We are a garden tool brand that sells through DIY stores. We need a robotic lawn mower for owners of small gardens, built for us under contract.

1. It keeps a lawn of 300 m2 short, unattended, inside our boundary wire. The wire and the dock are supplied separately.
2. It mows for 2 hours on a charge, on an 18 V battery and with a mean draw of 18 W.
3. It cuts at least 140 mm wide. The owner sets the height by hand, at least from 25 to 45 mm. It passes roots and bumps without cutting into them.
4. It climbs slopes of 20 % and turns in corners without tearing the turf.
5. It fits our roofed dock: at most 550 mm long, 370 mm wide and 240 mm high.
6. With its battery it weighs at most 6.5 kg. One hand carries it, and the handle stands an upward pull of 80 N.
7. The dock charges at 21 V and 0.8 A through two sprung arms, 28 mm apart and 88 mm above the lawn. They reach up to 20 mm into the mower's nose.
8. It will run into trees and furniture at full speed every day. It must turn away undamaged.
9. It meets IEC 60335-2-107. Pressing a stop on top, or lifting the mower, brings the blades to rest within 2 s. Fingers and feet stay clear of the blades.
10. It stays outdoors all season in sun and rain and is cleaned with a hose, to IPX5.
11. The owner changes blades and battery with ordinary hand tools.
12. We expect to sell 20,000 a year, in the lower middle of the market. Cost matters in every piece.
13. The maker moulds plastics and assembles by hand at benches. It has no paint shop and no plastic welding.

---

**What the lawn asks of the drive**

I plan for a mower of 5.5 kg, or 54 N. On a 20 % slope gravity pulls back with 54 × 0.196 = 10.6 N. Grass may add 15 % of the weight, 8 N. Two wheels of 92 mm radius then need 19 × 0.092 / 2 = 0.9 Nm each. A bought 36 mm gearmotor gives 2 Nm at 35 rpm, which is 0.34 m/s.

With a 160 mm cut that sweeps 0.34 × 0.16 = 0.054 m2/s, or about 390 m2 in a 2 hour run before overlap. Recharging 2.5 Ah at 0.8 A takes at least 3.1 hours, so several runs a day are possible.

**Three points on the ground**

Four fixed wheels would scrub the turf in every turn. Two driven wheels and one caster turn on the spot. The driven wheels lead, and the caster's roller follows 285 mm behind their axle.

The cutting disc could lie wholly behind the wheels. Wheel, guard with its front comb and caster swing, with the same nose and tail, would then take about 565 mm, more than the 550 mm allowed. I let the guard nest between the wheels instead, with its centre 113 mm behind the axle, and the mower is about 490 mm long.

The boundary coils sit across the nose, about 130 mm ahead of the foremost blade tip. The mower slows over 0.4 s, in 0.34 × 0.4 / 2 = 0.07 m, so the blades stay inside the wire when it is met head-on. The axle then stands only 25 mm inside it, and the blade tips swing 193 mm round the axle's middle, so the controller backs the mower up 0.2 m before it turns away. If it meets the wire at a slant, it first turns to face it squarely, or backing up would gain too little room; corners need a trial.

**Wheels tall enough to carry the motors**

The gearmotors lie in line on the axle, each 98 mm long behind its face, with 16 mm between their tails. Motors set lengthwise would need an angle drive each.

The axle height sets the ground clearance. At 92 mm the battery cover clears the lawn by 59.5 mm. With 140 mm wheels it would fall to 37.5 mm and drag through grass cut at 45 mm. The wheels are therefore 184 mm over two staggered rows of 24 spikes.

The wheel's middle stands 30.5 mm outside the ball bearing in the motor flange. If the whole weight lands on one wheel, the 10 mm shaft sees 54 × 30.5 = 1650 Nmm, or 17 MPa.

**A cutter that floats below a dry chassis**

Setting the height by raising the chassis would lift 5.5 kg. I move only the cutter platform, about 8 N. It hangs on two equal links of 90 mm, which keep it level. They are horizontal at the lowest setting, where a push from ahead does not drive the platform down, and rise toward the front above it, where the push lifts it. Vertical guides would tend to jam under the same push.

A helical cam under a knob carries the lower link. Seven detents of 45° give 20 to 50 mm in steps of 5 mm. The cam only pushes up, so the platform can ride over a bump, with 4 mm left even at the highest setting.

The cutter motor must move while the electronics stay dry. A sliding shaft seal at 3000 rpm would wear. An EPDM bellows, clamped to the chassis above and to the motor's carrier below, has no rubbing joint.

**Blades that give way**

A rigid bar would pass the blow of a stone to the motor. Three steel blades, 35 × 18 × 0.6 mm, swing on shoulder screws at 54 mm radius. Each weighs about 2.4 g with its middle at 62 mm, so at 3000 rpm it pulls out with 0.0024 × 314² × 0.062 = 15 N. Struck, it can fold back to about the 64 mm radius of the disc. The motor drives the disc directly with 0.11 Nm, or 35 W.

The guard's side skids run 6 mm below the blades. A comb of ramps in front lifts the platform over roots; its gaps are about 12 mm, but about 25 mm at the foot between its last teeth and the side skids.

**Stop, lift and bump**

Switches would need openings in the chassis. I use magnets, with Hall sensors inside the sealed walls. One magnet is in the stop button, two are under the nose and one is on the caster stem. The cover rises 4 mm on six spigots before it lifts the chassis, and the caster drops 6 mm. Any missing magnet clears a latch that cuts the drivers' supply and shorts all three motors.

A floating bumper would need its own springs and sensors. I read bumps from wheel current and an inertial sensor, and let the nose take the blow: 0.5 × 5.5 × 0.34² = 0.32 J, and the wheels' push until they stop. Eleven ribs inside the nose come to bear on the chassis flange after 1.2 mm. I expect a bump to push the nose in by 5 to 7 mm. The charging port therefore lies 13 to 15 mm behind it, within the arms' reach of 20 mm, and the heads of the contacts' screws 10 to 12 mm. With the port 3 mm further forward, the nose could reach them. Two 9.5 mm screws hold the port to the tub; 16 mm ones would run into the tub's sealed wall.

**Mouldings at 20,000 a year**

Thermoformed shells would need their posts and screw bosses added by hand. At this volume injection moulds pay, and the bosses come free. Shells, trim, deck and knob are ASA, coloured through, because it stands sunlight and there is no paint shop. Chassis tub and wheels are PP-GF30 for stiffness; links, bracket, motor flanges and disc are PA6-GF30.

Without welding, the tub is closed by a lid with 14 screws over a silicone seal, 4 mm high in 3.2 mm of room. All the screws stand outside the seal.

The handle and the hood are one moulding. A pull of 80 N passes through ten screws into the body and fender shells, then through their posts and washer-head screws to the tub.

**Battery, boards and leads**

Five 18650 cells of 2.5 Ah give 18 V × 2.5 Ah = 45 Wh, or 2.5 hours at 18 W. Cells of 2.0 Ah cost less, but would hold 36 Wh, exactly 2 hours when new, and ageing would shorten the run. Ten cells would add more reserve, but also weight and cost.

The main board lies over the battery bay. Smaller boards serve the display, the nose sensors and the caster. Leads meet the boards in keyed plugs, and slit grommets seal the two that leave the chassis. The cutter's lead has a loop for its 34 mm of travel.

**Assembly and service**

The tub takes the drives, bellows, cam, cutter, caster and two of the boards. The lid is fitted out separately and screwed down. The finished cover drops on and takes six screws from below. Wheels, disc and blades follow, and the battery comes last. Its cover has four cross-head screws; each blade has one 3 mm hexagon socket screw.

**Check against the brief**

- 300 m2: not shown by one run, which sweeps 390 m2 only before overlap; coverage by several runs a day to be tested.
- 2 hours, 18 V, 18 W: to be tested. The run needs 36 Wh, so the pack's 45 Wh keep the 2 hours down to 80 % of capacity.
- Cut: met, 160 mm wide for at least 140, and 20 to 50 mm high for 25 to 45. Passing roots: to be tested going forward; missed when the mower backs up, as the guard has no ramps between its skids there.
- 20 % slope: torque met, 0.9 of 2 Nm. Grip and turf marks: to be tested.
- Size: met, about 490 × 331 × 215 mm of the 550 × 370 × 240 mm allowed, over hub caps and stop button; about 505 mm long once the tail has moved back for the rear comb.
- Mass: met, 5.5 kg of 6.5 kg. One hand: the finger room under the handle is 144 mm wide; carrying to be tried. Handle at 80 N: to be tested through every screw.
- Dock: met; the contact plates span 68 to 100 mm above the lawn at 28 mm centres.
- Bumps: to be tested. The mower must push before it notices. The contacts' screw heads lie 3 mm deeper than I expect the nose to be pushed in, and the trial has to confirm that.
- Blade stop: I estimate 1.2 s; to be tested.
- IEC 60335-2-107 as a whole: not to be met before the combs are settled; then to be tested.
- Fingers and feet: missed. The rear opening of the guard has no comb and relies on some 140 mm of distance from the tail. It must get a comb of ramps too, as the mower also backs over roots. Such ramps reach out 22 mm and the caster swings to within 11 mm of the guard, so caster and tail must move back 15 mm, and tub, lid, body shell and handle have to be redrawn with them. The gaps of both combs, and those beside them, have to be worked out to stop a child's finger; clippings may clog them, and a hand reaching in beneath them remains to be tested.
- IPX5: to be tested. The lid's flange gives between screws, which reduces the seal's squeeze from 20 % to an estimated 13 %. The bellows doesn't close the cutter's shaft: only a labyrinth collar and the motor's bearing seal keep a jet out there. If they leak, the shaft needs a seal of its own.
- Sun: ASA chosen for the covers; the PP wheels and hub caps, the PC stop button and display lens and the PET overlay need UV-stabilised grades; weathering to be tested.
- Hand tools: met, with a cross-head screwdriver and a 3 mm hexagon key.
- Maker's limits: met, with no paint and no welding. Cost: not costed; moulds, bought parts and bench time have to be priced before release.

The battery sits ahead of the axle, so the caster is lightly loaded. A sudden stop downhill may unload it; the centre of mass has to be worked out first, and then that needs a trial.

The model that follows doesn't have the rear comb, the new gaps or the longer tail yet. I won't release it before the combs and the caster's place are settled.

design.py (build123d, millimetres) builds the pieces and their assembly, and ends with product, the parts list, where each made piece names the folder of its shop programs. Its other words: bodies: what moves as one, the first standing still; joins: how the copies of a body hold; joints: a tree, each at 0 in the pose drawn; holds_by: the pair that keeps a setting, or hand, or load; lifted: off the floor for this move; stops: copies that meet at the end of a range; loops: pins that close a linkage; couples: gears, screws, belts and cables; followers: pushed along until they touch; rolls: how it runs on the floor; springs: their two ends; cables: drawn only; order: each copy with the way it comes from, and how far; show: about six seconds of the product at work; along: threaded on before the wire is fixed; yearly: how many are made in a year; spec: the ratings, loads, sizes and flows of such a product; drives: what moves each axis; tools: tool points with their payload. Part 1 of 3:

FILE: design.py
"""Robotic lawn mower for 300 m2: two driven wheels, a caster, and a floating three-blade disc."""
import functools
import math

from build123d import *


ADD, CUT, KEEP = Mode.ADD, Mode.SUBTRACT, Mode.INTERSECT
SIDES = (1, -1)
WALL = 3
LEAN = math.tan(math.radians(1))  # draft of walls
TAPER = math.tan(math.radians(0.65))  # draft of bosses, ribs and bores
SEAM = 0.4  # between covers
BOSS, PILOT, CLEAR, DEPTH = 8.5, 3.1, 4.4, 15  # for the 3.9 housing screws
SMALL_BOSS, SMALL_PILOT, SMALL_CLEAR = 6.5, 2.3, 3.3  # for the 2.9 screws

# ---- Axes
AXLE_X, AXLE_Z = 91, 92
KNOB_X = -77
DISC_X, CUT_Z = -22, 35
CASTER_X, TRAIL, ROLLER_R = -174, 20, 30
STOP_X, STOP_Z, STOP_SWING = 110, 197.5, 4.5  # pivot of the stop button

# ---- Shell: half outlines of the hull from the tail to the flank, at the skirt and at the shoulder
SKIRT_Z, WAIST_Z, SHOULDER_Z, CHIN_Z = 36, 100, 165, 60
SKIRT_RISE = [(-115, SKIRT_Z), (30, SKIRT_Z + 5)]
JOINT_X, JOINT_Y = 8, 101  # where body and fender shell meet under the covers
HULL_SKIRT = [(-241, 0), (-237, 34), (-227, 66), (-210, 96), (-186, 121), (-155, 138), (-115, 144), (-65, 144.5), (-5, 144), (70, 144)]
HULL_SHOULDER = [(-186, 0), (-185, 27), (-182, 53), (-176, 77), (-165, 98), (-144, 114), (-112, 120.5), (-65, 122.5), (-5, 124.5), (70, 127)]
HULL_ROUNDING = [2, 2, 2, 2.1, 2.3, 2.6, 3, 3, 3, 3]
HULL_LEAN = 0.055
LIP_FLARE, LIP_Z = [6, 6, 6, 6, 4.5, -1, -7], (43, 52)
LIP_STEP = (9, 76, 94)  # the lip stands so much higher across the tail: half widths at the top and at the foot of the step
SCALLOP = [(-260, (110, 111), (126, 159), (141, 71)), (90, (114.5, 111), (130.5, 159), (141, 84))]  # at x: root, top and foot as y, z
SCALLOP_R, POCKET_Y = 14, 109.5
SCOOP, SCOOP_HALF = [(-235, 131), (-209, 137), (-184, 172)], 72  # finger room under the handle
# Side profiles of the hood and the fenders: y, foot of the rear facet, then the points over the top and down the front
FRONT = [
    (0, -28, [(-12, 202.5), (60, 203), (120, 200), (165, 192), (202, 176), (228, 153), (241, 115), (245, 70), (246, 25)]),
    (45, -28, [(-12, 202), (60, 202.5), (120, 199.5), (164, 191.5), (200, 175), (226, 152), (239, 115), (243, 70), (244, 25)]),
    (86, -28, [(-12, 201), (60, 201.5), (118, 199), (160, 192), (193, 177), (219, 154), (232, 115), (236, 70), (237, 25)]),
    (110, -22, [(6, 206), (62, 207), (118, 205), (160, 197), (190, 180), (213, 155), (225, 115), (229, 70), (230, 25)]),
    (133, -13, [(23, 211), (66, 212), (118, 211), (160, 202), (188, 185), (208, 158), (217, 115), (221, 70), (223, 25)]),
    (144, -4, [(29, 209), (68, 210), (118, 209), (156, 200.5), (183, 184), (200, 159), (208, 117), (213, 70), (217, 25)]),
    (152, 6, [(34, 205.5), (70, 207), (118, 206), (152, 198), (177, 183), (191, 160), (196, 120), (204, 70), (210, 25)]),
]
FRONT_INSET = [(0, 1), (0, 1), (0, 1), (0.1, 1), (0.25, 1), (0.6, 0.85), (1, 0.6)]  # shares of a wall: across, and within the profile
FACET_Z = 150
UNDER_HOOD = WALL + 0.3
FENDER_FOOT = [(JOINT_Y, SHOULDER_Z + 0.3), (126, SHOULDER_Z + 0.3), (130.5, 159), (152, 166), (175, 166)]  # y, z
ARCH_REAR = [(-5, 20), (-3, 122), (33, 191)]
ARCH_TOP = [(42, 198), (88, 199), (115, 198), (142, 192), (165, 178), (180, 158), (187, 130), (193, 85), (199, 20)]
SKIRT_END = [(-4, 138), (-11, 144)]
TOE, TOE_EDGE = [(-8, 139.5), (12, 126)], [(-6, 80), (13, 30)]  # the skirt's foot runs in toward the wheel: in plan, and its upper edge
MUDGUARD = [(189, 106), (204, 152)]  # web behind each front leg, in plan
# The nose takes the bumps: a brace ties each leg to its post, and ribs over and beside the charging port come to bear on the chassis's flange
NOSE_RIBS, NOSE_PITCH, NOSE_RIB_T, NOSE_GAP = 11, 12, 1.5, 1.2
NOSE_LEAD, NOSE_HEAD = (10, 6), (196, 176)  # run and rise of the ribs' lead-in; x and z toward which they deepen above the flange
BRACE_HEEL = 179  # from that x on the brace reaches down past the flange
BODY_POSTS, FENDER_POSTS = ([(x, side * 98.5) for x in places for side in SIDES] for places in ((-105, -38), (155,)))
SHELL_POSTS = BODY_POSTS + FENDER_POSTS
# A hand under the nose or a side raises the cover on its spigots before it picks up the chassis, and the lift sensors see its magnets go; lifted at the tail, the caster drops
COVER_LIFT, SPIGOT, SPIGOT_HOLE, EAR_D = 4, 8, 8.8, 15
LIFT_MAGNETS, LIFT_MAGNET_Z = [(186, side * 30) for side in SIDES], 151.2

# ---- Trim, handle and deck: half outlines from the tail on
LOOP_OUT = [(-235, 0), (-233, 35), (-225, 67), (-211, 93), (-190, 111), (-161, 120), (-120, 123), (-60, 124), (30, 124)]
LOOP_IN = [(-213, 0), (-211, 24), (-207, 48), (-198, 68), (-182, 83), (-157, 91), (-120, 94), (-60, 95), (30, 95)]
BAND_Z, BAND_RISE, GRIP_Z, GRIP_END = (SHOULDER_Z + 0.3, 185.5), (-100, 5), 178, -152  # the band's lower edge rises from that x to the tail
RAIL_Z, RAIL_RISE = 201.5, 0.024  # inner edge of the rails at x = 0, and its slope
DECK_HALF, DECK_FRONT_HALF, DECK_END, TONGUE_END = 95, 82, 153, 161
DECK_NOSE = [(-168, 0), (-167, 21), (-164, 41), (-158, 59), (-149, 74), (-135, 86), (-110, 92), (-60, 94.3), (30, 94.3)]
DECK_FOOT = [(-183, 0), (-182, 22), (-179, 43), (-173, 61), (-163, 76), (-145, 87), (-115, 92.5), (-60, 94.7), (30, 94.7)]
DECK_CROWN = [(-195, 194), (-137, 200), (-80, 202), (0, 203), (60, 203), (120, 200), (165, 192), (185, 186)]
DECK_CAMBER = 2
HOOD_EDGE = [(-24, 108), (-8, 119), (22, 131.5), (150, 131.5), (175, 128), (194, 118), (212, 98), (226, 76), (260, 70)]
HOOD_FOOT_Z = 148
TONGUE = [(200, 57), (TONGUE_END, 57), (143, 46), (126, 41), (122, 37)]
RECESS, LEDGE, LEDGE_Z = (-138, 52, 68), 10, 199.5  # from x, to x, half width
RECESS_JOG = (-38, 4.5)  # the ledge is so much wider from that x on, beside the panel
RAIL_BOSSES = [(x, side * y) for x, y in ((-28, 105), (-80, 104), (-135, 102)) for side in SIDES]
HOOD_BOSSES = [(x, side * y, z) for x, y, z in ((105, 107, 187), (183, 50, 165)) for side in SIDES]
DECK_BOSSES = [(x, side * y) for x, y in ((-150, 42), (20, 81), (140, 66)) for side in SIDES]
DECK_SEAT_Z = 178
GRIP_BOSSES = [(x, side * y) for x, y in ((-220, 22), (-213, 56), (-196, 84)) for side in SIDES]
GRIP_RIBS = [((x - 14, 1.15 * y), (x + 14, 0.85 * y)) for x, y in GRIP_BOSSES]
TAB = (65, 124, 184, 14)  # x, y, lower end and length of the hood's locating tabs

# ---- Wheels
WHEEL_Y, WHEEL_W, RIM_R, WHEEL_R = 122, 42, 81.5, 92
SPIKES, SPOKES, SPOKE_ANGLE = 24, 3, -2
CAP_R, HUB_Z, HOOK = 18, (0, 28), 3
SHAFT_D, SHAFT_FLATS, SHAFT_THREAD = 10, 8, 6

# ---- Controls
CONSOLE, CONSOLE_Z = (-136, 124, 66), 193  # from x, to x, half width; floor of the recess
CONSOLE_RIBS = [(-40, 183), (58, 185)]  # x and lower edge
KNOB_R, KNOB_H, LOBES, LOBE_ANGLE = 35, 21, 3, 50
KNOB_DIMPLE, LOBE_DIMPLE, DIMPLE = 15, (14, 28, 6), 0.7  # diameter; from r, to r, width; depth
STEM_D, STEM_Z, DETENT_Z, DETENT_R = 10, 175.5, 180, 16
STEPS, STEP_ANGLE, STEP_RISE = 7, 45, 5
KNOB_SWING = STEP_ANGLE * (STEPS - 1) / 2
STOP_RIB, STOP_BLOCK = (300, 3), (10.8, 14.2, 4)  # the knob's rib (angle, thickness) and the console's block (radii, height)
PANEL, WINDOW = (-22, 36, 48), (5, 28, 38)  # from x, to x, half width
KEYS, KEY = [(-7, 21 * (k - 1.5)) for k in range(4)], (12, 15)
KEYMAT_SQUEEZE = 0.9  # of its rim, between board and lid; the board bows 0.1 of it
DISPLAY_HALF = 27.5  # the lid's opening under the lens
RAIN_PAD, RAIN_STUDS = (6, 28, 51, 64, 202), [(12, 57.5), (22, 57.5)]
BUTTON = [(55, 198), (57.5, 215), (97, 215), (120, 202)]
BUTTON_HALF = 37
MAGNET, CASTER_MAGNET = (10, 5), (6, 3)  # diameter and height; each is glued in with its south pole down, the caster's too, which lies under its sensor
BUTTON_SPRING_X, BUTTON_MAGNET_X, BUTTON_PIN, LUG_HOLE = 84, 67, 75, 3.1  # the pin lies captive between the deck's edges

# ---- Chassis
TUB, TUB_R = (-196, 210, 88), (50, 30)  # from x, to x, half width at the rim; corner radii
RIM_Z, FLOOR_Z, SUMP_Z, SUMP_X, LID_Z, FLANGE = 124, 70, 64, 69, 150, 13
SEAL_Z, SEAL = RIM_Z + 0.8, (3.5, 4)
LID_BOSSES = [(x, side * y) for x, y in ((-204, 25), (-135, 96), (-66, 96), (35, 96), (133, 96), (178, 96), (218, 54)) for side in SIDES]
SOCKET_Y, SOCKET_D, SOCKET_BOSSES = 106, 40.2, [(u * 25, v * 16) for u in SIDES for v in SIDES]
GEARBOX_D, GEARBOX_PILOT, GEARBOX_HOLES = 36, 22, [(14 * u, 14 * v) for u, v in ((1, 0), (0, 1), (-1, 0), (0, -1))]
WELL_R, WELL_Z, RING_Z, RING_T, RING_BOSS_R = 47, 92, 93.6, 4, 57
LOCATOR = (6, 1.2)  # diameter and height of the cone on a boss that centres the piece screwed to it
BAY, BAY_Z, BAY_HOLE = (120, 194, 70), 90, (171, 60)
BAY_HOLE_D, PORT_HOLE_D = 15, 8  # each passes its lead's plug
BAY_BOSSES, BAY_PILOT = [(x, side * 38) for x in (109.5, 204.2) for side in SIDES], 13
COVER_T, BAY_SEAL = 4.5, (3, 1.9)  # the foam seal's thickness, free and fitted
PACK, PACK_H, PACK_SOCKET = ((BAY[0] + BAY[1]) / 2, 0, SUMP_Z + 3), 21, (10, 45.5, 20)
PACK_HALF, PACK_HALF_X, PACK_RIBS = 53.5, 35.2, (29, 38)  # ribs at that x and y hold its ends and sides, with room for a finger between them
PAD = (-34, 34, 10)
TOWER_Z = 95
PORT_X, PORT_Z, PORT, PORT_BOSS_X, PORT_SCREW_Y, CONTACT_Y, PORT_HOLE_Z = 225, 88, (46, 88), 221, 33, 14, 103
VENT = (165, -12)  # also the beeper's way out
CLIPS_X, CORE_Y, CORE_D = (-100, 20), 1.3, 1.6
POWER_PITCH, POWER_PIN_Y = 3.96, 1.43  # of the battery's JST VH plugs; their pins stand off the middle
POWER_CORES = [(-POWER_PITCH, 2), (0, 1.4), (POWER_PITCH, 2)]  # place and diameter: 1 mm2 for each pole, and the thermistor's

# ---- Cutter
MOTOR_D, MOTOR_L, MOTOR_Z, MOTOR_PILOT, MOTOR_HOLE_R = 52, 55, 63, 22, 18
CUP_R, CUP_Z, CUP_RIM_Z, PEG_R = 30, 51, 115, 3
LIP_SEAT = (27.2, 1.3)  # radius and depth of the rebate in which the guard squeezes the bellows' lip
HALF_TRAVEL, FLOAT = STEP_RISE * (STEPS - 1) / 2, 4  # from the middle setting; above the highest
LINK_L, PEG_L, CHEEK = 90, 61, 21.5
PLATFORM_X, PLATFORM_Z = -48, (121, 149)  # the platform's pins
# The links lie level at the lowest setting and rise from there, so a push from ahead lifts the platform and never drives it down
LINK_ANGLE = math.degrees(math.asin(HALF_TRAVEL / LINK_L))
LINK_X, LINK_Z = PLATFORM_X - LINK_L * math.cos(math.radians(LINK_ANGLE)), [z - HALF_TRAVEL for z in PLATFORM_Z]  # the fixed pins
PIN_D, PIN_SEAT, LINK_EYE, PIN_GRIP, CLIP_GROOVE = 5, 5.08, 5.15, 52, 0.75
CAM_R, CAM_Z, CAM_POST, HEX, HEX_KEY = (14.5, 17.5), (98, 170), 28, 13, 2.4
CAM_WALL = (146, 196, 129)  # between the ramp's ends: from and to which angle, and its top
BRACKET_Z, BRACKET_BOSSES = 88, [(LINK_X, 30), (LINK_X, -30), (LINK_X + 23, 0)]
DISC_R, BLADE_R, BLADES, BLADE, BLADE_EYE = 64, 54, 3, (35, 18, 0.6), 9.5
BLADE_Z = CUT_Z + 1.2  # the play in the links' eyes lets the blades down by so much
BEVEL, SHOULDER = 15, (6, 1.2)  # the blades' edge in degrees; the shoulder of their screws
INSERT, INSERT_HEAD, INSERT_PROUD = (5.6, 6), (7.9, 0.8), 0.3  # hole and length; diameter and height; how far it stands out of the disc
INSERT_Z = BLADE_Z + SHOULDER[1]
DISC_Z = INSERT_Z + INSERT_PROUD
HUB_FACE_Z, HUB_HOLE_R, SET_SCREW_Z = 43.5, 11.5, 4
GUARD_R, GUARD_T, GUARD_BOSS_R = 88, 2.5, 25
GUARD_Z = (CUT_Z - 5, CUT_Z + 6.5, CUT_Z + 14)  # skids, top of the openings for the grass, roof
SKID_HALF, RAMP = 52, 30  # half length of the side skids; angle of all ramps
COMB, COMB_PITCH = 7, 14
RAMP_RUN = (GUARD_Z[1] - GUARD_Z[0]) / math.tan(math.radians(RAMP))

# ---- Boards: outline (from x, to x, half width), underside, holes, sockets (x, y, angle, ways, on top)
BOARD_T, BOARD_R, BOARD_HOLE = 1.6, 3, 3.2
MAIN = dict(outline=(114, 200, 62), z=112, holes=[(x, side * 45) for x in (125, 189) for side in SIDES], power=(146, 55),
            sockets={"charge": (167, 56, 0, 2, True), "left": (119, 26, 90, 6, True), "right": (119, -26, 270, 6, True), "cutter": (119, 0, 90, 8, True),
                     "panel": (143, -56, 0, 8, True), "sensor": (165, -56, 0, 6, True), "caster": (125, -56, 0, 3, True)})
DISPLAY = dict(outline=(-30, 74, 48), z=181, holes=[(x, side * y) for x, y in ((-21, 21), (7, 33), (58, 42)) for side in SIDES],
               sockets={"main": (58, -32, 0, 8, False), "rain": (54, 28, 0, 2, False)})
SENSOR = dict(outline=(174, 198, 72), z=138, holes=[(186, side * 48) for side in SIDES], sockets={"main": (179, 0, 90, 6, False)})  # across the leading end, under the lid
COIL_Y = 65  # the boundary coils hang under its ends
CASTER_BOARD = dict(outline=(-184, -160, 30), z=114, holes=[(CASTER_X, side * 24) for side in SIDES], sockets={"main": (-165, -12, 90, 3, True)})


def inset(points, by):
    """The open line through points, moved to its right; by is one distance, or one for each point."""
    moved = []
    for k, (u, v) in enumerate(points):
        (u0, v0), (u1, v1) = points[max(k - 1, 0)], points[min(k + 1, len(points) - 1)]
        step = (by[k] if isinstance(by, list) else by) / math.hypot(u1 - u0, v1 - v0)
        moved.append((u + (v1 - v0) * step, v - (u1 - u0) * step))
    return moved


def both(half):
    """A half outline that starts on the centre line, with its mirror image before it."""
    return [(x, -y) for x, y in half[:0:-1]] + list(half)


def mirrored(half):
    return [*half, *((x, -y) for x, y in half[::-1])]


def spline(points):
    return Edge.make_spline([Vector(p) for p in points], parameters=list(range(len(points))))


def lines(*points):
    return [Edge.make_line(a, b) for a, b in zip(points, points[1:])]


def horseshoe(half, z, by=0.0, rise=0.0, on_to=None):
    """A closed outline at height z, round at the nose and square at the other end."""
    by = by[:0:-1] + by if isinstance(by, list) else by
    points = inset(both(half), by)
    points = [(half[-1][0] if k in (0, len(points) - 1) else x, y) for k, (x, y) in enumerate(points)]
    points = [(x, y, z + rise * x) for x, y in points]
    tail = [(x, side * y, z + rise * x) for side in SIDES for x, y in (on_to or [])[::side]]
    return Wire([spline(points), *lines(points[-1], *tail, points[0])])


def prism(points, low, high, plane=Plane.XY):
    """The polygon on that plane, drawn out along the plane's normal."""
    face = Face(Wire.make_polygon([plane.from_local_coords((u, v, low)) for u, v in points]))
    return Solid.extrude(face, plane.z_dir * (high - low))


def slab(x0, x1, y0, y1, z0, z1):
    (x0, x1), (y0, y1), (z0, z1) = sorted((x0, x1)), sorted((y0, y1)), sorted((z0, z1))
    return Solid.make_box(x1 - x0, y1 - y0, z1 - z0, Plane((x0, y0, z0)))


def tray(x0, x1, y0, y1, r, z0, z1, slope=LEAN):
    """A rounded block whose outline is given at z0 and draws in toward z1; r is one radius, or one for each end."""
    def outline(z, by):
        a, b, c, d = x0 + by, x1 - by, min(y0, y1) + by, max(y0, y1) - by
        corners = Face(Wire.make_polygon([(a, c, z), (b, c, z), (b, d, z), (a, d, z)]))
        for x, radius in zip((a, b), r if isinstance(r, tuple) else (r, r)):
            if radius:
                corners = corners.fillet_2d(max(radius - by, 0.3), [v for v in corners.vertices() if abs(v.X - x) < 1e-6])
        return corners.outer_wire()
    return Solid.make_loft([outline(z0, 0), outline(z1, slope * abs(z1 - z0))], ruled=True)


def profile(points):
    """A half section (radius, z), to be revolved."""
    return Face(Wire.make_polygon([(r, 0, z) for r, z in points]))


def post(x, y, root, tip, d, slope=TAPER):
    """A round boss or bore along z, d across at its tip and wider toward its root."""
    plane = Plane((x, y, root), x_dir=(1, 0, 0), z_dir=(0, 0, tip - root))
    return Solid.make_cone(d / 2 + slope * abs(tip - root), d / 2, abs(tip - root), plane) if slope else Solid.make_cylinder(d / 2, abs(tip - root), plane)


def hole(x, y, z0, z1, d):
    return post(x, y, z0, z1, d, 0)


def pilot(x, y, mouth, end, d=PILOT):
    """The cored hole of a thread-forming screw, d across where the screw grips."""
    slope = math.tan(math.radians(0.55))
    return post(x, y, mouth, end, d - 2 * slope * (abs(end - mouth) - 6), slope)


def cross_hole(x, z, d, reach=60):
    return Solid.make_cylinder(d / 2, 2 * reach, Plane((x, -reach, z), z_dir=(0, 1, 0)))


def locator(x, y, z, more=0.0):
    return post(x, y, z - 0.01 * bool(more), z + LOCATOR[1] + more, LOCATOR[0] + more, 0.25)


def rib(a, b, root, tip, t=1.6):
    """A drafted rib from a to b in plan, t thick at its tip."""
    grow, length = TAPER * abs(tip - root), math.dist(a, b)
    place = Location((*a, 0), math.degrees(math.atan2(b[1] - a[1], b[0] - a[0])))
    return tray(-grow, length + grow, -t / 2 - grow, t / 2 + grow, 0, root, tip, TAPER).moved(place)


def around(r, count, start=0.0, x=0.0):
    return [(x + r * math.cos(a), r * math.sin(a)) for a in (math.radians(start + 360 * k / count) for k in range(count))]


def spun(shape, count, start=0.0):
    return [shape.rotate(Axis.Z, start + 360 * k / count) for k in range(count)]


def below(z, x0=-400, x1=400):
    return slab(x0, x1, -300, 300, -100, z)


def pair(shape):
    return [shape, shape.mirror(Plane.XZ)]


def hull_plan(z):
    """Half outline of the hull at height z."""
    t, plan = max(z - WAIST_Z, 0) / (SHOULDER_Z - WAIST_Z), []
    foot, waist = (inset(both(HULL_SKIRT), HULL_LEAN * (h - SKIRT_Z))[len(HULL_SKIRT) - 1:] for h in (z, SHOULDER_Z))
    for here, upright, top, power in zip(foot, waist, HULL_SHOULDER, HULL_ROUNDING):
        plan.append(tuple(a + (c - b) * t ** power for a, b, c in zip(here, upright, top)))
    return plan[:-1] + [(HULL_SKIRT[-1][0], plan[-1][1])]


@functools.cache
def hull(d):
    """The low end of the shell, d inside its surface."""
    sections = []
    for z in (25 + (SHOULDER_Z - d - 25) * k / 11 for k in range(12)):
        steep = [math.hypot(1, math.dist(a, b)) for a, b in zip(hull_plan(z - 0.5), hull_plan(z + 0.5))]
        sections.append(horseshoe(hull_plan(z), z, [d * s for s in steep]))
    lip = [horseshoe(HULL_SKIRT[:len(LIP_FLARE)], z, [d - f + k for f in LIP_FLARE]) for z, k in ((24, -0.4), (LIP_Z[0] - d / 2, 0), (LIP_Z[1] - d / 2, 10))]
    rise, top, foot = LIP_STEP
    step = [horseshoe(HULL_SKIRT[:len(LIP_FLARE)], z, [d - f + k for f in LIP_FLARE]) for z, k in ((30, 0.3), (LIP_Z[0] + rise - d / 2, 0.7), (LIP_Z[1] + rise - d / 2, 10.7))]
    step = Solid.make_loft(step, ruled=True) & prism([(d - foot - 14, 25), (foot - d + 14, 25), (top - d - 5, 62), (d + 5 - top, 62)], -260, -190, Plane.YZ)
    def vee(x, *corners):
        root, top, foot = (Vector(*p) for p in corners)
        rising, falling = (top - root).normalized(), (foot - root).normalized()
        root -= (rising + falling).normalized() * (d / math.sin(math.radians(rising.get_angle(falling) / 2)))
        face = Face(Wire.make_polygon([(x, p.X, p.Y) for p in (root, root + rising * 110, root + falling * 110)]))
        return face.fillet_2d(SCALLOP_R + d, [face.vertices().sort_by(Axis.Y)[0]]).outer_wire()
    bevel = inset(SKIRT_END, -d)
    way = (Vector(*bevel[1]) - Vector(*bevel[0]))
    bevel = [tuple(Vector(*bevel[0]) + way * k)[:2] for k in (-1, 2)]
    scoop = inset(SCOOP, d)
    scoop = [Wire.make_polygon([(x + back, y, z + lift) for x, z in (*scoop, (scoop[0][0], scoop[2][1]))]) for y, back, lift in
             ((-SCOOP_HALF - 22 - d, -14, 16), (-SCOOP_HALF - d / 2, 0, 0), (SCOOP_HALF + d / 2, 0, 0), (SCOOP_HALF + 22 + d, -14, 16))]
    with BuildPart() as body:
        add(Solid.make_loft(sections))
        add(Solid.make_loft(lip, ruled=True))
        add(step)
        add(pair(Solid.make_loft([vee(*section) for section in SCALLOP], ruled=True)), mode=CUT)
        add(pair(Solid.make_loft([Wire.make_polygon([(x, y - lean, z) for x, y in (*bevel, (bevel[0][0], 170))]) for z, lean in ((20, -1), (105, 2))])), mode=CUT)
        add(Solid.make_loft(scoop, ruled=True), mode=CUT)
    return body.part


@functools.cache
def front(d):
    """Hood and fenders, d inside the hood's surface."""
    def section(k, side):
        (y, foot, points), (across, within) = FRONT[k], FRONT_INSET[k]
        facet = inset([(foot, FACET_Z), points[0]], d * within * (1.15 if k > 2 else 1))
        top = inset([(points[0][0] - 1, points[0][1]), *points], d * within)[1:]
        run = (facet[1][0] - facet[0][0]) / (facet[1][1] - facet[0][1])
        top[0] = (facet[0][0] + run * (top[0][1] - facet[0][1]), top[0][1])
        place = lambda x, z: (x, side * (y - d * across + (205 - z) * LEAN * (k == len(FRONT) - 1)), z)
        top = [place(*p) for p in top[:-1]] + [place(top[-1][0], 25)]
        return Wire([spline(top), *lines(top[-1], place(facet[0][0] - 3, 25), place(*facet[0]), top[0])])
    with BuildPart() as body:
        add(Solid.make_loft([section(k, side) for k, side in ((2, -1), (1, -1), (0, 1), (1, 1), (2, 1))]))
        for side in SIDES:
            add(Solid.make_loft([section(k, side) for k in (2, 3, 4)]))
            add(Solid.make_loft([section(k, side) for k in (4, 5, 6)]))
    return body.part


def deck_plan(by):
    """The deck's outline from the fenders to the tips of its two prongs."""
    return [(60, DECK_HALF - by), (DECK_END - by, DECK_FRONT_HALF - by), (TONGUE_END - by, TONGUE[0][1] - 1)]


@functools.cache
def fender_body(d):
    """The fender shell as one solid with the channel for the deck, d inside its surface."""
    channel = [Wire.make_polygon([(x, y, z) for x, y in mirrored([(-60, DECK_HALF - by), *deck_plan(by)])]) for z, by in ((SHOULDER_Z - d, -1 - d), (225, -2 - d))]
    with BuildPart() as body:
        add(front(UNDER_HOOD + d))
        add(Solid.make_loft(channel, ruled=True), mode=CUT)
    return body.part


def arches(more=0.0, reach=175):
    """The wheel openings, and the room under the chin."""
    rear, top = inset(ARCH_REAR, -more), inset(ARCH_TOP, -more)
    at = lambda y, points: [(x, y, z) for x, z in points]
    corner = Edge.make_bezier(*at(136, [rear[2], (rear[2][0] + 3.3, top[0][1] - 0.4), top[0]]))
    outer = Face(Wire([*lines(*at(136, rear)), corner, spline(at(136, top)), *lines(*at(136, [top[-1], rear[0]]))]))
    at_180 = rear[1][0] + (rear[2][0] - rear[1][0]) * (180 - rear[1][1]) / (rear[2][1] - rear[1][1])
    inner = Face(Wire.make_polygon(at(104, [*rear[:2], (at_180, 180), (90, 180), (93, rear[0][1])])))
    return [*pair(Solid.extrude(outer, (0, reach - 136, 0)) + Solid.extrude(inner, (0, 40, 0))), slab(150, 300, -reach, reach, 0, CHIN_Z + more)]


@functools.cache
def loop_body(d):
    """Handle loop and side rails before the opening is cut, d inside their surface."""
    return Solid.make_loft([horseshoe(LOOP_OUT, 150, d - 0.4), horseshoe(LOOP_OUT, BAND_Z[1] - d / 2, d + 0.8),
                            horseshoe(LOOP_IN, RAIL_Z - d, d / 3 - 2, RAIL_RISE)], ruled=True)


def loop_opening(d):
    """The opening of the trim for hand and deck, d larger all round."""
    return Solid.make_loft([horseshoe(LOOP_IN, z, -d - (z - GRIP_Z) * TAPER, on_to=deck_plan(-d - (z - GRIP_Z) * TAPER)) for z in (140, 225)], ruled=True)


@functools.cache
def deck_top(d):
    """All that lies under the deck's cambered top, d below it."""
    def section(y):
        top = [(x, y, z - d - DECK_CAMBER * (y / DECK_HALF) ** 2) for x, z in DECK_CROWN]
        return Wire([spline(top), *lines(top[-1], (top[-1][0], y, 140), (top[0][0], y, 140), top[0])])
    return Solid.make_loft([section(y) for y in (-105, 0, 105)])


@functools.cache
def deck_body(d):
    """The deck, d inside its surface."""
    nose = [d * (1.15 if k < 6 else 1) + SEAM for k in range(len(DECK_NOSE))]
    def outline(z):
        t = (z - SHOULDER_Z) / (CONSOLE_Z + 3 - SHOULDER_Z)
        half = [(a + (c - a) * t, b + (e - b) * t) for (a, b), (c, e) in zip(DECK_FOOT, DECK_NOSE)]
        return horseshoe(half, z, nose, on_to=deck_plan(d + SEAM + t * 0.4))
    x0, x1, half = RECESS
    with BuildPart() as body:
        add(Solid.make_loft([outline(160), outline(208)], ruled=True))
        add(deck_top(d), mode=KEEP)
        add(tray(x0 + 4 - d, x1 + d, 4 - half - d, half - 4 + d, (half - 9 + d, 4 + d), LEDGE_Z - d, 210, -1.2), mode=CUT)
    return body.part


def recess_window(d, z0=CONSOLE_Z - 5):
    """The opening in the deck's recess, d larger all round."""
    x0, x1, half = RECESS
    jog, wide, narrow = RECESS_JOG[0], half - LEDGE + d, half - LEDGE - RECESS_JOG[1] + d
    return (tray(x0 + LEDGE + 2 - d, jog + d, -wide, wide, (wide - 5, 3 + d), z0, 215, -2 * LEAN)
            + tray(jog - 10, x1 - LEDGE + d, -narrow, narrow, 4 + d, z0, 215, -2 * LEAN))


def tongue(by=0.0):
    return prism(mirrored([(x - by * (x < 200), y + by) for x, y in TONGUE]), 100, 240)


def port_notch(more=0.0):
    half, top = PORT[1] / 2 + 1 + more, PORT_Z + PORT[0] / 2 + 1 + more
    return prism([(-half - 1.5, 20), (half + 1.5, 20), (half, top - 4), (half - 4, top), (4 - half, top), (-half, top - 4)], 200, 260, Plane.YZ)


def tab(root, tip, more=0.0):
    x, y, _, length = TAB
    return pair(tray(x - length / 2 - more, x + length / 2 + more, y - 1.4 - more, y + 1.4 + more, 0, root, tip, 0 if more else TAPER))


def console_window():
    return field(CONSOLE, SHOULDER_Z - 5, SHOULDER_Z + 2, 4, (60, 10))


def under_skirt(more=0.0):
    (x0, z0), (x1, z1) = SKIRT_RISE
    return prism([(-300, 0), (-300, z0 + more), (x0, z0 + more), (x1, z1 + more), (x1 + 50, z1 + more), (x1 + 50, 0)], -300, 300, Plane.XZ)


def under_fenders(more=0.0):
    """Where the fender shell makes way for the body."""
    foot = [(y - more * (k == 0), z + more) for k, (y, z) in enumerate(FENDER_FOOT)]
    return [*pair(prism([*foot, (foot[-1][0], 0), (foot[0][0], 0)], -100, 45 + more, Plane.YZ)), slab(-100, JOINT_X + 0.3 + more, -110, 110, 0, foot[0][1])]


SPIGOT_Z, POST_CORE_Z = RIM_Z - WALL - COVER_LIFT, RIM_Z + 9
OVER_FLANGE_Z = RIM_Z + WALL + NOSE_GAP


def shell_posts(places, root):
    """Hollow posts whose shoulders stand on the lid; their spigots slide in the chassis's flanges."""
    return [post(x, y, root, RIM_Z + WALL, 11) + post(x, y, RIM_Z + WALL, SPIGOT_Z + 0.8, SPIGOT) + post(x, y, SPIGOT_Z + 0.8, SPIGOT_Z, SPIGOT - 1.6, 1) for x, y in places]


def shell_post_cores(places, root):
    return [core for x, y in places for core in (post(x, y, root, POST_CORE_Z, 6), pilot(x, y, SPIGOT_Z, POST_CORE_Z - 2.2))]


def deck_seats(places):
    return [post(x, y, SHOULDER_Z - 1, DECK_SEAT_Z, 13) for x, y in places]


def deck_seat_cores(places):
    return [post(x, y, SHOULDER_Z - 4, DECK_SEAT_Z - WALL, 8.2) + hole(x, y, DECK_SEAT_Z - 4, DECK_SEAT_Z, CLEAR) for x, y in places]


def over_toe():
    (x0, z0), (x1, z1) = TOE_EDGE
    return prism([(x0 + 2, z0 - 2 * (z0 - z1) / (x1 - x0)), (x1, z1), (40, z1), (40, z0 + 5), (x0 + 2, z0 + 5)], -300, -118, Plane.XZ)


def make_body_shell():
    roof, seats = SHOULDER_Z - WALL, [p for p in DECK_BOSSES if p[0] < JOINT_X]
    with BuildPart() as room:
        add(hull(WALL))
        add(pair(prism([(-200, roof - 2.3), (30, roof - 0.1), (30, roof + 1), (-200, roof + 1)], -170, -POCKET_Y, Plane.XZ)), mode=CUT)  # draft for the scallops' cores
    with BuildPart() as shell:
        add(hull(0))
        add(room.part, mode=CUT)
        add([web & hull(WALL / 2) for web in pair(rib((-5, 115), (-5, 150), 115, 30, 4))])  # the skirt turns in at each wheel
        add([under_skirt(), slab(30, 100, -200, 200, 0, 200), slab(JOINT_X, 100, -JOINT_Y - 0.3, JOINT_Y + 0.3, 0, 200), console_window()], mode=CUT)
        add(arches(), mode=CUT)
        add(pair(rib(*TOE, TOE_EDGE[0][1], TOE_EDGE[1][1], 2.2) - over_toe() - under_skirt()))
        add(shell_posts(BODY_POSTS, roof + 1) + deck_seats(seats))
        add(shell_post_cores(BODY_POSTS, SHOULDER_Z + 1) + deck_seat_cores(seats), mode=CUT)
        add([hole(x, y, roof - 2, SHOULDER_Z + 1, CLEAR) for x, y in RAIL_BOSSES], mode=CUT)
    return shell.part


def leg_brace():
    """A straight web from a front post past the mudguard's inner edge to the nose."""
    start, edge = FENDER_POSTS[0], MUDGUARD[0]
    web = rib(start, tuple(b + 1.5 * (b - a) for a, b in zip(start, edge)), 215, CHIN_Z + 1, NOSE_RIB_T)
    return web - prism([(100, OVER_FLANGE_Z), (BRACE_HEEL, OVER_FLANGE_Z), (edge[0] - 2, CHIN_Z), (100, CHIN_Z)], -200, 200, Plane.XZ)


def nose_rib(y):
    """It ends over the port's notch, or beside it at the chin, and passes the chassis's flange as the cover goes on."""
    back, (run, rise), (x, z) = TUB[1] + FLANGE + NOSE_GAP, NOSE_LEAD, NOSE_HEAD
    tip = PORT_Z + PORT[0] / 2 if abs(y) < PORT[1] / 2 else CHIN_Z + 1
    edge = [(back + run, tip), (back + TAPER * (OVER_FLANGE_Z - tip), tip + rise), (back, OVER_FLANGE_Z), (x, z)]
    return rib((x, y), (250, y), z, tip, NOSE_RIB_T) & prism([(260, tip), *edge, (260, z)], -200, 200, Plane.XZ)


def make_fender_shell():
    seats = [p for p in DECK_BOSSES if p[0] > JOINT_X]
    with BuildPart() as inside:
        add(shell_posts(FENDER_POSTS, 215))
        add([post(x, y, 215, z - WALL, 15) for x, y, z in HOOD_BOSSES])
        add(pair(rib(*MUDGUARD, 200, CHIN_Z + 1, 1.3)))
        add(pair(leg_brace()))
        add([nose_rib(NOSE_PITCH * (k - (NOSE_RIBS - 1) / 2)) for k in range(NOSE_RIBS)])
        add([post(x, y, 200, LIFT_MAGNET_Z, MAGNET[0] + 3) for x, y in LIFT_MAGNETS])
        add(fender_body(WALL / 2), mode=KEEP)
    with BuildPart() as shell:
        add(fender_body(0))
        add(fender_body(WALL), mode=CUT)
        add(inside.part)
        add(under_fenders(), mode=CUT)
        add(arches(), mode=CUT)
        add([port_notch(), console_window()], mode=CUT)
        add(deck_seats(seats))
        add(shell_post_cores(FENDER_POSTS, 215) + deck_seat_cores(seats), mode=CUT)
        add([post(x, y, 215, z, 10) + hole(x, y, z - 5, z + 1, CLEAR) for x, y, z in HOOD_BOSSES], mode=CUT)
        add(tab(215, 195, 0.4), mode=CUT)
        add([post(x, y, LIFT_MAGNET_Z, LIFT_MAGNET_Z + MAGNET[1], MAGNET[0] + 0.1, LEAN) for x, y in LIFT_MAGNETS], mode=CUT)
        add([post(x, y, LIFT_MAGNET_Z, 200, MAGNET[0] - 2) & fender_body(WALL - 0.4) for x, y in LIFT_MAGNETS], mode=CUT)
    return shell.part


def under_band(more=0.0):
    low, (x, rise), nose = BAND_Z[0] + more, BAND_RISE, LOOP_OUT[0][0] - 40
    return prism([(100, 100), (100, low), (x, low), (nose, low + rise * (nose - x) / (LOOP_OUT[0][0] - x)), (nose, 100)], -200, 200, Plane.XZ)


def make_trim():
    with BuildPart() as channel:
        add(loop_body(WALL))
        add(loop_opening(WALL) - below(GRIP_Z), mode=CUT)
    with BuildPart() as bosses:
        add([post(x, y, 200, SHOULDER_Z, BOSS - 0.5) for x, y in RAIL_BOSSES])
        add([post(x, y, 200, GRIP_Z, SMALL_BOSS) for x, y in GRIP_BOSSES])
        add([rib(a, b, 200, GRIP_Z, 2) for a, b in GRIP_RIBS])
        add(loop_body(WALL / 2), mode=KEEP)
        add(loop_opening(WALL / 2), mode=CUT)
    with BuildPart() as pegs:
        add([post(x, y, 215, z, BOSS - 0.5) for x, y, z in HOOD_BOSSES])
        add(tab(215, TAB[2]))
        add(front(WALL / 2), mode=KEEP)
    with BuildPart() as trim:
        add(front(0))
        add(prism(mirrored(HOOD_EDGE), HOOD_FOOT_Z, 230), mode=KEEP)
        add(loop_body(0))
        add(under_band(), mode=CUT)
        add(front(WALL), mode=CUT)
        add(channel.part, mode=CUT)
        add(loop_opening(0) - tongue(), mode=CUT)
        add([bosses.part, pegs.part])
        add([pilot(x, y, SHOULDER_Z, 200) & loop_body(2.4) for x, y in RAIL_BOSSES], mode=CUT)
        add([pilot(x, y, GRIP_Z, 200, SMALL_PILOT) & loop_body(2.4) for x, y in GRIP_BOSSES], mode=CUT)
        add([pilot(x, y, z, 215) & front(2.4) for x, y, z in HOOD_BOSSES], mode=CUT)
    return trim.part


def make_handle_underside():
    ring = lambda by, z0, z1, slope: Solid.make_loft([horseshoe(LOOP_OUT, z0, by), horseshoe(LOOP_OUT, z1, by + slope * abs(z1 - z0))])
    with BuildPart() as grip:
        add(ring(WALL + 1, GRIP_Z - 7, GRIP_Z, 2 * LEAN))
        add(ring(2 * WALL + 1, GRIP_Z - 8, GRIP_Z - WALL, 2 * LEAN) - loop_opening(WALL), mode=CUT)
        add(loop_opening(0.3), mode=CUT)
        add(prism([(GRIP_END + 1, 150), (GRIP_END, 190), (100, 190), (100, 150)], -200, 200, Plane.XZ), mode=CUT)
        add([hole(x, y, GRIP_Z - WALL, GRIP_Z, SMALL_CLEAR) for x, y in GRIP_BOSSES], mode=CUT)
    return grip.part


def make_deck():
    with BuildPart() as bosses:
        add([post(x, y, 205, DECK_SEAT_Z, BOSS - 0.5) for x, y in DECK_BOSSES])
        add(deck_top(WALL / 2), mode=KEEP)
    with BuildPart() as deck:
        add(deck_body(0))
        add(deck_body(WALL), mode=CUT)
        add(below(SHOULDER_Z), mode=CUT)
        add(recess_window(2.5) & slab(-200, 200, -100, 100, CONSOLE_Z + SEAM, LEDGE_Z - 1))
        add(recess_window(0), mode=CUT)
        add(bosses.part)
        add(pair(tray(STOP_X - 4, STOP_X + 4, BUTTON_HALF + 1.6, BUTTON_HALF + 3.6, 0, STOP_Z + 1, CONSOLE_Z + SEAM, TAPER)))  # keep the button's pin in
        x0, x1, y0, y1, _ = RAIN_PAD
        add(tray(x0 - 0.8, x1 + 0.8, y0 - 0.8, y1 + 0.8, 2.8, CONSOLE_Z - 1, 210, -LEAN), mode=CUT)
        add(tray(BUTTON[0][0] - 1.5, BUTTON[-1][0] + 6, -BUTTON_HALF - 1, BUTTON_HALF + 1, (5, 0), 190, 210, -LEAN), mode=CUT)
        add(prism(mirrored([(TONGUE[0][0], TONGUE[0][1] + SEAM), *inset(TONGUE, SEAM)[1:]]), 100, 240), mode=CUT)
        add([pilot(x, y, DECK_SEAT_Z, 205) & deck_top(2.4) for x, y in DECK_BOSSES], mode=CUT)
    return deck.part


# ---- Wheel, along its axle from the inner face
def rounded_plan(points, z, r):
    face = Face(Wire.make_polygon([(x, y, z) for x, y in points]))
    return face.fillet_2d(r, [v for v in face.vertices() if 0 < v.X < RIM_R]).outer_wire()


@functools.cache
def wheel_relief(d):
    """The hollows of the wheel's face: a dish, three kidney-shaped pockets and the grooves of the spokes, sunk d deeper."""
    top, more = WHEEL_W - d, d / 4
    spoke = lambda w: mirrored([(-5, 12 + w), (58 - w / 3, 12 + w), (76 - w / 2, 27 + w), (95, 27 + w)])
    flare = lambda w: mirrored([(54 + w, 5.5), (72 - w / 2, 20 - 1.6 * w), (76 - w, 7)])
    def kidney(by, z):
        with BuildSketch(Plane.XY.offset(z)) as plan:
            Circle(60.5 - by)
            Circle(26.5 + by / 2, mode=CUT)
            with PolarLocations(40, SPOKES):
                Rectangle(80, 33 + by, mode=CUT)
            fillet([v for v in plan.vertices() if v.center().length > 45], 10 - by / 2)
            fillet([v for v in plan.vertices() if v.center().length < 35], 12)
        return plan.sketch.faces().sort_by(Axis.X)[0].outer_wire()
    with BuildPart() as relief:
        revolve(profile([(22.5 - more, top + 5), (22.5 - more, top + 0.5), (26 - more, top - 6), (61 + more, top - 6),
                         (76 + more / 4, top - 1.2), (77.3 + more / 4, top + 0.5), (77.3 + more / 4, top + 5)]), Axis.Z)
        add(spun(Solid.make_loft([rounded_plan(spoke(w - more), z, 9) for w, z in ((4.5, top - 7), (-4, top + 6))], ruled=True), SPOKES), mode=CUT)
        add(spun(Solid.make_loft([kidney(0.3 - more, top - 5.9), kidney(6.5 - more, top - 13)], ruled=True), SPOKES))
        add(spun(tray(30 - more, 65 + more, -5 - more, 5 + more, 4.9 + more, top - 8, top + 1, -0.5), SPOKES))
        add(spun(Solid.make_loft([rounded_plan(flare(w - more), z, 2) for w, z in ((1.5, top - 2.2), (-0.5, top + 0.8))], ruled=True), SPOKES))
    return relief.part


def wheel_room(d):
    """The open inside of the wheel, d under its face."""
    return post(0, 0, -1, WHEEL_W - d, 2 * (RIM_R + 0.2 - d)) - wheel_relief(d)


def flatted(d, flats, z0, z1):
    return hole(0, 0, z0, z1, d) & slab(-d, d, -flats / 2, flats / 2, z0, z1)


def make_wheel():
    mid, floor = WHEEL_W / 2, HUB_Z[1]
    plan = lambda less: [(RIM_R - 1.2, 3.5 - less), (RIM_R + 2.5, 2.4 - less), (WHEEL_R - 2.5 * less, 1.2 - less)]
    spike = lambda end: Solid.make_loft([Wire.make_polygon([(x, y, z) for x, y in mirrored(plan(less))]) for less, z in ((0, mid), (0.45, end))], ruled=True)
    with BuildPart() as wheel:
        revolve(profile([(0, 0), (RIM_R - 0.4, 0), (RIM_R, mid), (RIM_R - 0.4, WHEEL_W - 2), (RIM_R - 2, WHEEL_W), (0, WHEEL_W)]), Axis.Z)
        add(wheel_relief(0), mode=CUT)
        add(wheel_room(WALL + 0.2), mode=CUT)
        add(turned((RIM_R - 1, mid - 1.6), (RIM_R + 1.4, mid - 1), (RIM_R + 1.4, mid + 1), (RIM_R - 1, mid + 1.6)))  # ridge between the two rows
        add(spun(spike(WHEEL_W - 2.5), SPIKES, 180 / SPIKES))
        add(spun(spike(1), SPIKES))
        add(post(0, 0, WHEEL_W - 1, floor - WALL, 2 * CAP_R + 5.6))
        add(post(0, 0, floor - 1, HUB_Z[0], 15))
        add([web & wheel_room(WALL / 2) for web in spun(rib((6, 0), (RIM_R - 2, 0), WHEEL_W, 14, 1.6), SPOKES, 60)])
        add(post(0, 0, WHEEL_W + 1, floor, 2 * CAP_R + 0.3), mode=CUT)
        add(spun(slab(15, 25, -HOOK - 0.5, HOOK + 0.5, floor - 4, floor + 1) & hole(0, 0, 0, floor, 2 * CAP_R + 0.3), SPOKES), mode=CUT)  # slots for the cap's hooks
        add(flatted(SHAFT_D + 0.15, SHAFT_FLATS + 0.1, -1, floor + 1), mode=CUT)
        add(post(0, 0, 0, 1, SHAFT_D - 0.4, 1) & tray(-8, 8, -SHAFT_FLATS / 2 - 0.35, SHAFT_FLATS / 2 + 0.35, 0, 0, 1, 0.4), mode=CUT)  # lead-in
    return wheel.part


def make_hub_cap():
    """Its three barbs reach 0.6 under the wheel's floor; their return ramps let it be levered off with about 20 N."""
    top, skirt, catch = WHEEL_W + 1.5, HUB_Z[1], HUB_Z[1] - WALL - 0.1
    hook = turned((CAP_R - 1.7, skirt), (CAP_R - 1.55, catch - 3), (CAP_R - 0.5, catch - 3), (CAP_R + 0.75, catch - 0.8), (CAP_R + 0.75, catch - 0.4), (CAP_R + 0.05, catch + 0.1), (CAP_R, skirt))
    with BuildPart() as cap:
        revolve(profile([(0, top - 0.7), (12, top - 0.7), (13, top), (14.5, top), (CAP_R - 0.4, top - 1.6), (CAP_R, skirt),
                         (CAP_R - 1.7, skirt), (CAP_R - 2.2, top - 3.4), (13, top - 2.7), (0, top - 2.7)]), Axis.Z)
        add([slit for side in SIDES for slit in spun(tray(13, 22, side * HOOK, side * (HOOK + 2), 0, skirt, top - 4.5), SPOKES)], mode=CUT)
        add(spun(hook & tray(10, 25, -HOOK, HOOK, 0, skirt, catch - 4), SPOKES))
    return cap.part


# ---- Controls, each about its own place on the console
def knob_grip(d, foot=-1.0):
    """The three-lobed grip, d inside its surface."""
    with BuildPart() as grip:
        with BuildSketch(Plane.XY.offset(foot)) as plan:
            Circle(19 - d)
            with PolarLocations(12.5, LOBES):
                SlotCenterToCenter(25, 17 - 2 * d)
            fillet([v for v in plan.vertices() if 12 < v.center().length < 20], 3 + d)
        extrude(amount=KNOB_H - d - foot, taper=3)
        fillet(grip.edges().group_by(Axis.Z)[-1], 3 - d)
    return grip.part


def make_knob():
    end = STEM_Z - CONSOLE_Z
    with BuildPart() as knob:
        revolve(profile([(0, 0.1), (KNOB_R, 0.1), (KNOB_R - 0.05, 2), (KNOB_R - 1.3, 3.2), (0, 3.2)]), Axis.Z)
        add(knob_grip(0, 1))
        add(knob_grip(2.5), mode=CUT)
        r0, r1, width = LOBE_DIMPLE
        add([post(0, 0, KNOB_H + 1, KNOB_H - DIMPLE, KNOB_DIMPLE - 1, 0.6), *spun(tray(r0, r1, -width / 2, width / 2, width / 2 - 0.1, KNOB_H - DIMPLE, KNOB_H + 1, -0.5), LOBES)], mode=CUT)
        add(post(0, 0, KNOB_H - 2, end, STEM_D - 0.3))
        add(spun(rib((3, 0), (17, 0), KNOB_H - 2, 0.3, 1.3), LOBES, STOP_RIB[0]))
        add(ring(2 * STOP_BLOCK[0] - 3, 2 * STOP_BLOCK[1] + 2, 0, STOP_BLOCK[2] + 0.8), mode=CUT)
        add(rib((3, 0), (17, 0), KNOB_H - 2, 0.3, STOP_RIB[1]).rotate(Axis.Z, STOP_RIB[0]))
        add([flat.rotate(Axis.Z, -LOBE_ANGLE) for flat in pair(slab(-6, 6, 3.7, 6, end, DETENT_Z - CONSOLE_Z))], mode=CUT)
        add(pilot(0, 0, end, KNOB_H - 3.5, PILOT + 0.1), mode=CUT)
    return knob.part


def make_detent_wheel():
    """Its socket has a funnel, and a key that lets the cam in one way only."""
    mouth, floor = -18, STEM_Z - DETENT_Z - 3
    with BuildPart() as wheel:
        add(post(0, 0, -3, 0, 42, 0))
        add(post(0, 0, -3, mouth, 19.5))
        add([hexagon(HEX + 0.3, mouth - 1, floor), post(0, 0, mouth, mouth + 2, HEX, 1)], mode=CUT)
        add(rib((0, -4.8), (0, -HEX / 2 - 1), floor + 0.5, mouth + 2.2, HEX_KEY))
        add(flatted(STEM_D + 0.1, 7.6, STEM_Z - DETENT_Z, 1), mode=CUT)
        add([hole(0, 0, -20, 0, CLEAR), turned((6.5, 0), (6.6, -5), (8.2, -5), (8.3, 0))], mode=CUT)
        with Locations(*[(x, y, 0.1) for x, y in around(DETENT_R, 360 // STEP_ANGLE, 180)[1:]]):
            Cone(0.8, 2.6, 1.8, align=(Align.CENTER, Align.CENTER, Align.MAX), mode=CUT)
    return wheel.part


def hexagon(flats, z0, z1):
    """A drafted hexagon, flats across at z1 and wider toward z0."""
    return Solid.make_loft([Wire.make_polygon([(x, y, z) for x, y in around((flats / 2 + grow) / math.cos(math.pi / 6), 6)]) for z, grow in ((z0, TAPER * abs(z1 - z0)), (z1, 0))], ruled=True)


def ramp_point(turn):
    """Angle and height of the ramp where the peg lies on it, with the knob turned so far from the middle setting."""
    tilt, r = math.radians(LINK_ANGLE * (1 + turn / KNOB_SWING)), CAM_R[0]
    slope = PEG_L * math.cos(tilt) * LINK_ANGLE / KNOB_SWING / r
    return turn + math.degrees(math.asin((LINK_X + PEG_L * math.cos(tilt) - KNOB_X) / r)), LINK_Z[0] + PEG_L * math.sin(tilt) - PEG_R * math.hypot(1, slope)

def make_height_cam():
    """A wall closes both ends of the ramp; the hexagon has a pointed tip and a slot for the detent wheel's key."""
    (r0, r1), (foot, top), (start, end, high) = CAM_R, CAM_Z, CAM_WALL
    def band(z, more=0.0):
        grow = TAPER * (z - foot) + more
        return [(r0 - grow, foot + 1), (r1 + grow, foot + 1), (r1 + more, z), (r0 - more, z)]
    sector = [Wire.make_polygon([(0, 0, z), *((*around(40, 1, a)[0], z) for a in (start - k, end + k))]) for z, k in ((foot, 2), (high, 0))]
    with BuildPart() as cam:
        add(Solid.make_loft([profile(band(z)).outer_wire().rotate(Axis.Z, angle) for angle, z in map(ramp_point, range(-175, 166, 10))]))
        add(turned(*band(high, 0.12)) & Solid.make_loft(sector, ruled=True))
        add(hole(0, 0, foot, foot + WALL, 2 * r1 + 2))
        add(post(0, 0, foot + 1, top - 9, 15))
        add(hexagon(HEX, top - 9, top).rotate(Axis.Z, 90) & post(0, 0, top - 9, top, HEX - 1.6, 0.6))
        add([post(0, 0, foot - 1, foot + CAM_POST + 2, 8.3), post(0, 0, top + 1, foot + CAM_POST + 2, 8.3), post(0, 0, foot, foot + 0.6, 8.6, 1)], mode=CUT)
        add(tray(2, 9, -HEX_KEY / 2 - 0.25, HEX_KEY / 2 + 0.25, 0, top - 7, top + 1, -0.1), mode=CUT)
    return cam.part


def button_body(d):
    """The stop button, d inside its surface."""
    (x0, _), *_, (x1, foot) = BUTTON
    side = inset([(x0 - 0.5, 188), *BUTTON[1:], (x1 + 0.4, 188)], [d, d * 1.3, d, d * 1.2, d])
    with BuildPart() as body:
        with BuildSketch(Plane.XZ) as sketch:
            Polygon((side[0][0], 188), *side[1:-1], (side[-1][0], 188), align=None)
            for corner, radius in zip(side[1:-1], (4.5, 16, 3.5)):
                fillet(sketch.vertices().sort_by_distance((*corner, 0))[0], radius - d)
        extrude(amount=BUTTON_HALF + 2, both=True)
        add(tray(0, 200, d - BUTTON_HALF, BUTTON_HALF - d, 0, 187, 220, 0.03), mode=KEEP)
        fillet([e for e in body.edges() if abs(e.center().Y) > 30 and e.center().Z > 189], 3 - d)
    return body.part


def button_foot(more=0.0):
    """All that lies under the button's skirt, which comes down at the pivot and rests on the console before it."""
    x0, skirt = BUTTON[0]
    return prism([(40, skirt + more), (STOP_X - 14, skirt + more), (STOP_X - 5, CONSOLE_Z + 0.9 + more), (STOP_X + 4, CONSOLE_Z + 0.9 + more), (STOP_X + 6, CONSOLE_Z + more),
                  (140, CONSOLE_Z + more), (140, 170), (40, 170)], -70, 70, Plane.XZ)


def make_stop_button():
    skirt, top, (d, height) = BUTTON[0][1], BUTTON[1][1], MAGNET
    with BuildPart() as button:
        add(button_body(0))
        add(button_body(2.4), mode=CUT)
        add(button_foot(), mode=CUT)
        add(tray(68, 92, -30, 30, 2, top - 0.5, top + 1, -0.3), mode=CUT)  # sunken field of the legend
        add(pair(prism([(62, 190), (62, 207), (86, 207), (93, 200), (93, 190)], -BUTTON_HALF - 1, 0, Plane.XZ) - tray(0, 200, 0.7 - BUTTON_HALF, BUTTON_HALF - 0.7, 0, 187, 220, 0.03)), mode=CUT)  # sunken panel in each side
        add(post(BUTTON_MAGNET_X, 0, top - 2, skirt, d + 2.6, LEAN))
        add([post(BUTTON_MAGNET_X, 0, skirt, skirt + height, d + 0.1, LEAN), post(BUTTON_MAGNET_X, 0, skirt, top - 2.9, d - 1.4, LEAN)], mode=CUT)
        add(post(BUTTON_SPRING_X, 0, top - 2, top - 7, 12.2, LEAN))
        add(post(BUTTON_SPRING_X, 0, top - 7, top - 3, 9.4, LEAN), mode=CUT)
        add(cross_hole(STOP_X, STOP_Z, 3.25), mode=CUT)
    return button.part


def key(x, y, z0, z1, more=0.0, slope=0.0):
    return tray(x - KEY[0] / 2 - more, x + KEY[0] / 2 + more, y - KEY[1] / 2 - more, y + KEY[1] / 2 + more, 4 + more, z0, z1, slope)


def field(size, z0, z1, more=0.0, r=4, slope=0.0):
    x0, x1, half = size
    return tray(x0 - more, x1 + more, -half - more, half + more, tuple(k + more for k in r) if isinstance(r, tuple) else r + more, z0, z1, slope)


def make_overlay():
    with BuildPart() as overlay:
        add(field(PANEL, 0, 0.5, r=7))
        add([field(WINDOW, 0, 1), *(key(x, y, 0, 1, 0.3) for x, y in KEYS)], mode=CUT)
    return overlay.part


def make_lens():
    with BuildPart() as lens:
        add(field(WINDOW, -1, 0, 2.5))
    return lens.part


def make_keymat():
    """Four keys on a mat whose rim stands on the display board; each key's plunger bears on a switch."""
    base, board = -WALL, DISPLAY["z"] + BOARD_T - CONSOLE_Z
    mat = (KEYS[0][0] - 9, KEYS[0][0] + 9, KEYS[-1][1] + 11)
    with BuildPart() as keymat:
        add(field(mat, board - KEYMAT_SQUEEZE, base))
        add(field(mat, board - KEYMAT_SQUEEZE, base - 1.2, -2), mode=CUT)
        add([key(x, y, base, 1.1, 0, 0.1) for x, y in KEYS])
        add([key(x, y, base - 2, -0.5, -1.5, 0.1) for x, y in KEYS], mode=CUT)
        add([post(x, y, 0, board + 5.25, 3.5) for x, y in KEYS])
    return keymat.part


STUD_PROFILE = [(0, 2.6), (1.4, 2.6), (2.4, 1.4), (2.4, 0), (1.5, 0), (1.5, -11.6), (1.1, -12), (0, -12)]


def make_rain_stud():
    with BuildPart() as stud:
        revolve(profile(STUD_PROFILE), Axis.Z)
    return stud.part


# ---- Chassis
def rim(more, z0, z1, slope=0.0):
    """The chassis's outline, more larger than the tub's wall at its rim."""
    return field(TUB, z0, z1, more, TUB_R, slope)


@functools.cache
def tub_body(d):
    """The tub, d inside its outer surface."""
    with BuildPart() as body:
        add(rim(-d + 10 * LEAN, RIM_Z + 10, SUMP_Z + d, LEAN))
        add(prism([(-250, 50), (-250, FLOOR_Z + d), (SUMP_X + d - 1, FLOOR_Z + d), (SUMP_X + d + 2, 50)], -120, 120, Plane.XZ), mode=CUT)
        add(field(BAY, BAY_Z + d, 50, d, 5, -LEAN), mode=CUT)
        add(post(DISC_X, 0, 50, WELL_Z + 0.5 * bool(d), 2 * (WELL_R + d)), mode=CUT)
    return body.part


def at_axle(side, y, turn=0.0):
    """A place on the drive axle, with z pointing outward."""
    return Location((AXLE_X, side * y, AXLE_Z), (-90 * side, 0, 0)) * Location((0, 0, 0), turn)


def at_port(x=PORT_X, y=0.0, z=PORT_Z):
    """A place at the charging port, with z pointing forward and x down."""
    return Location((x, y, z), (0, 90, 0))
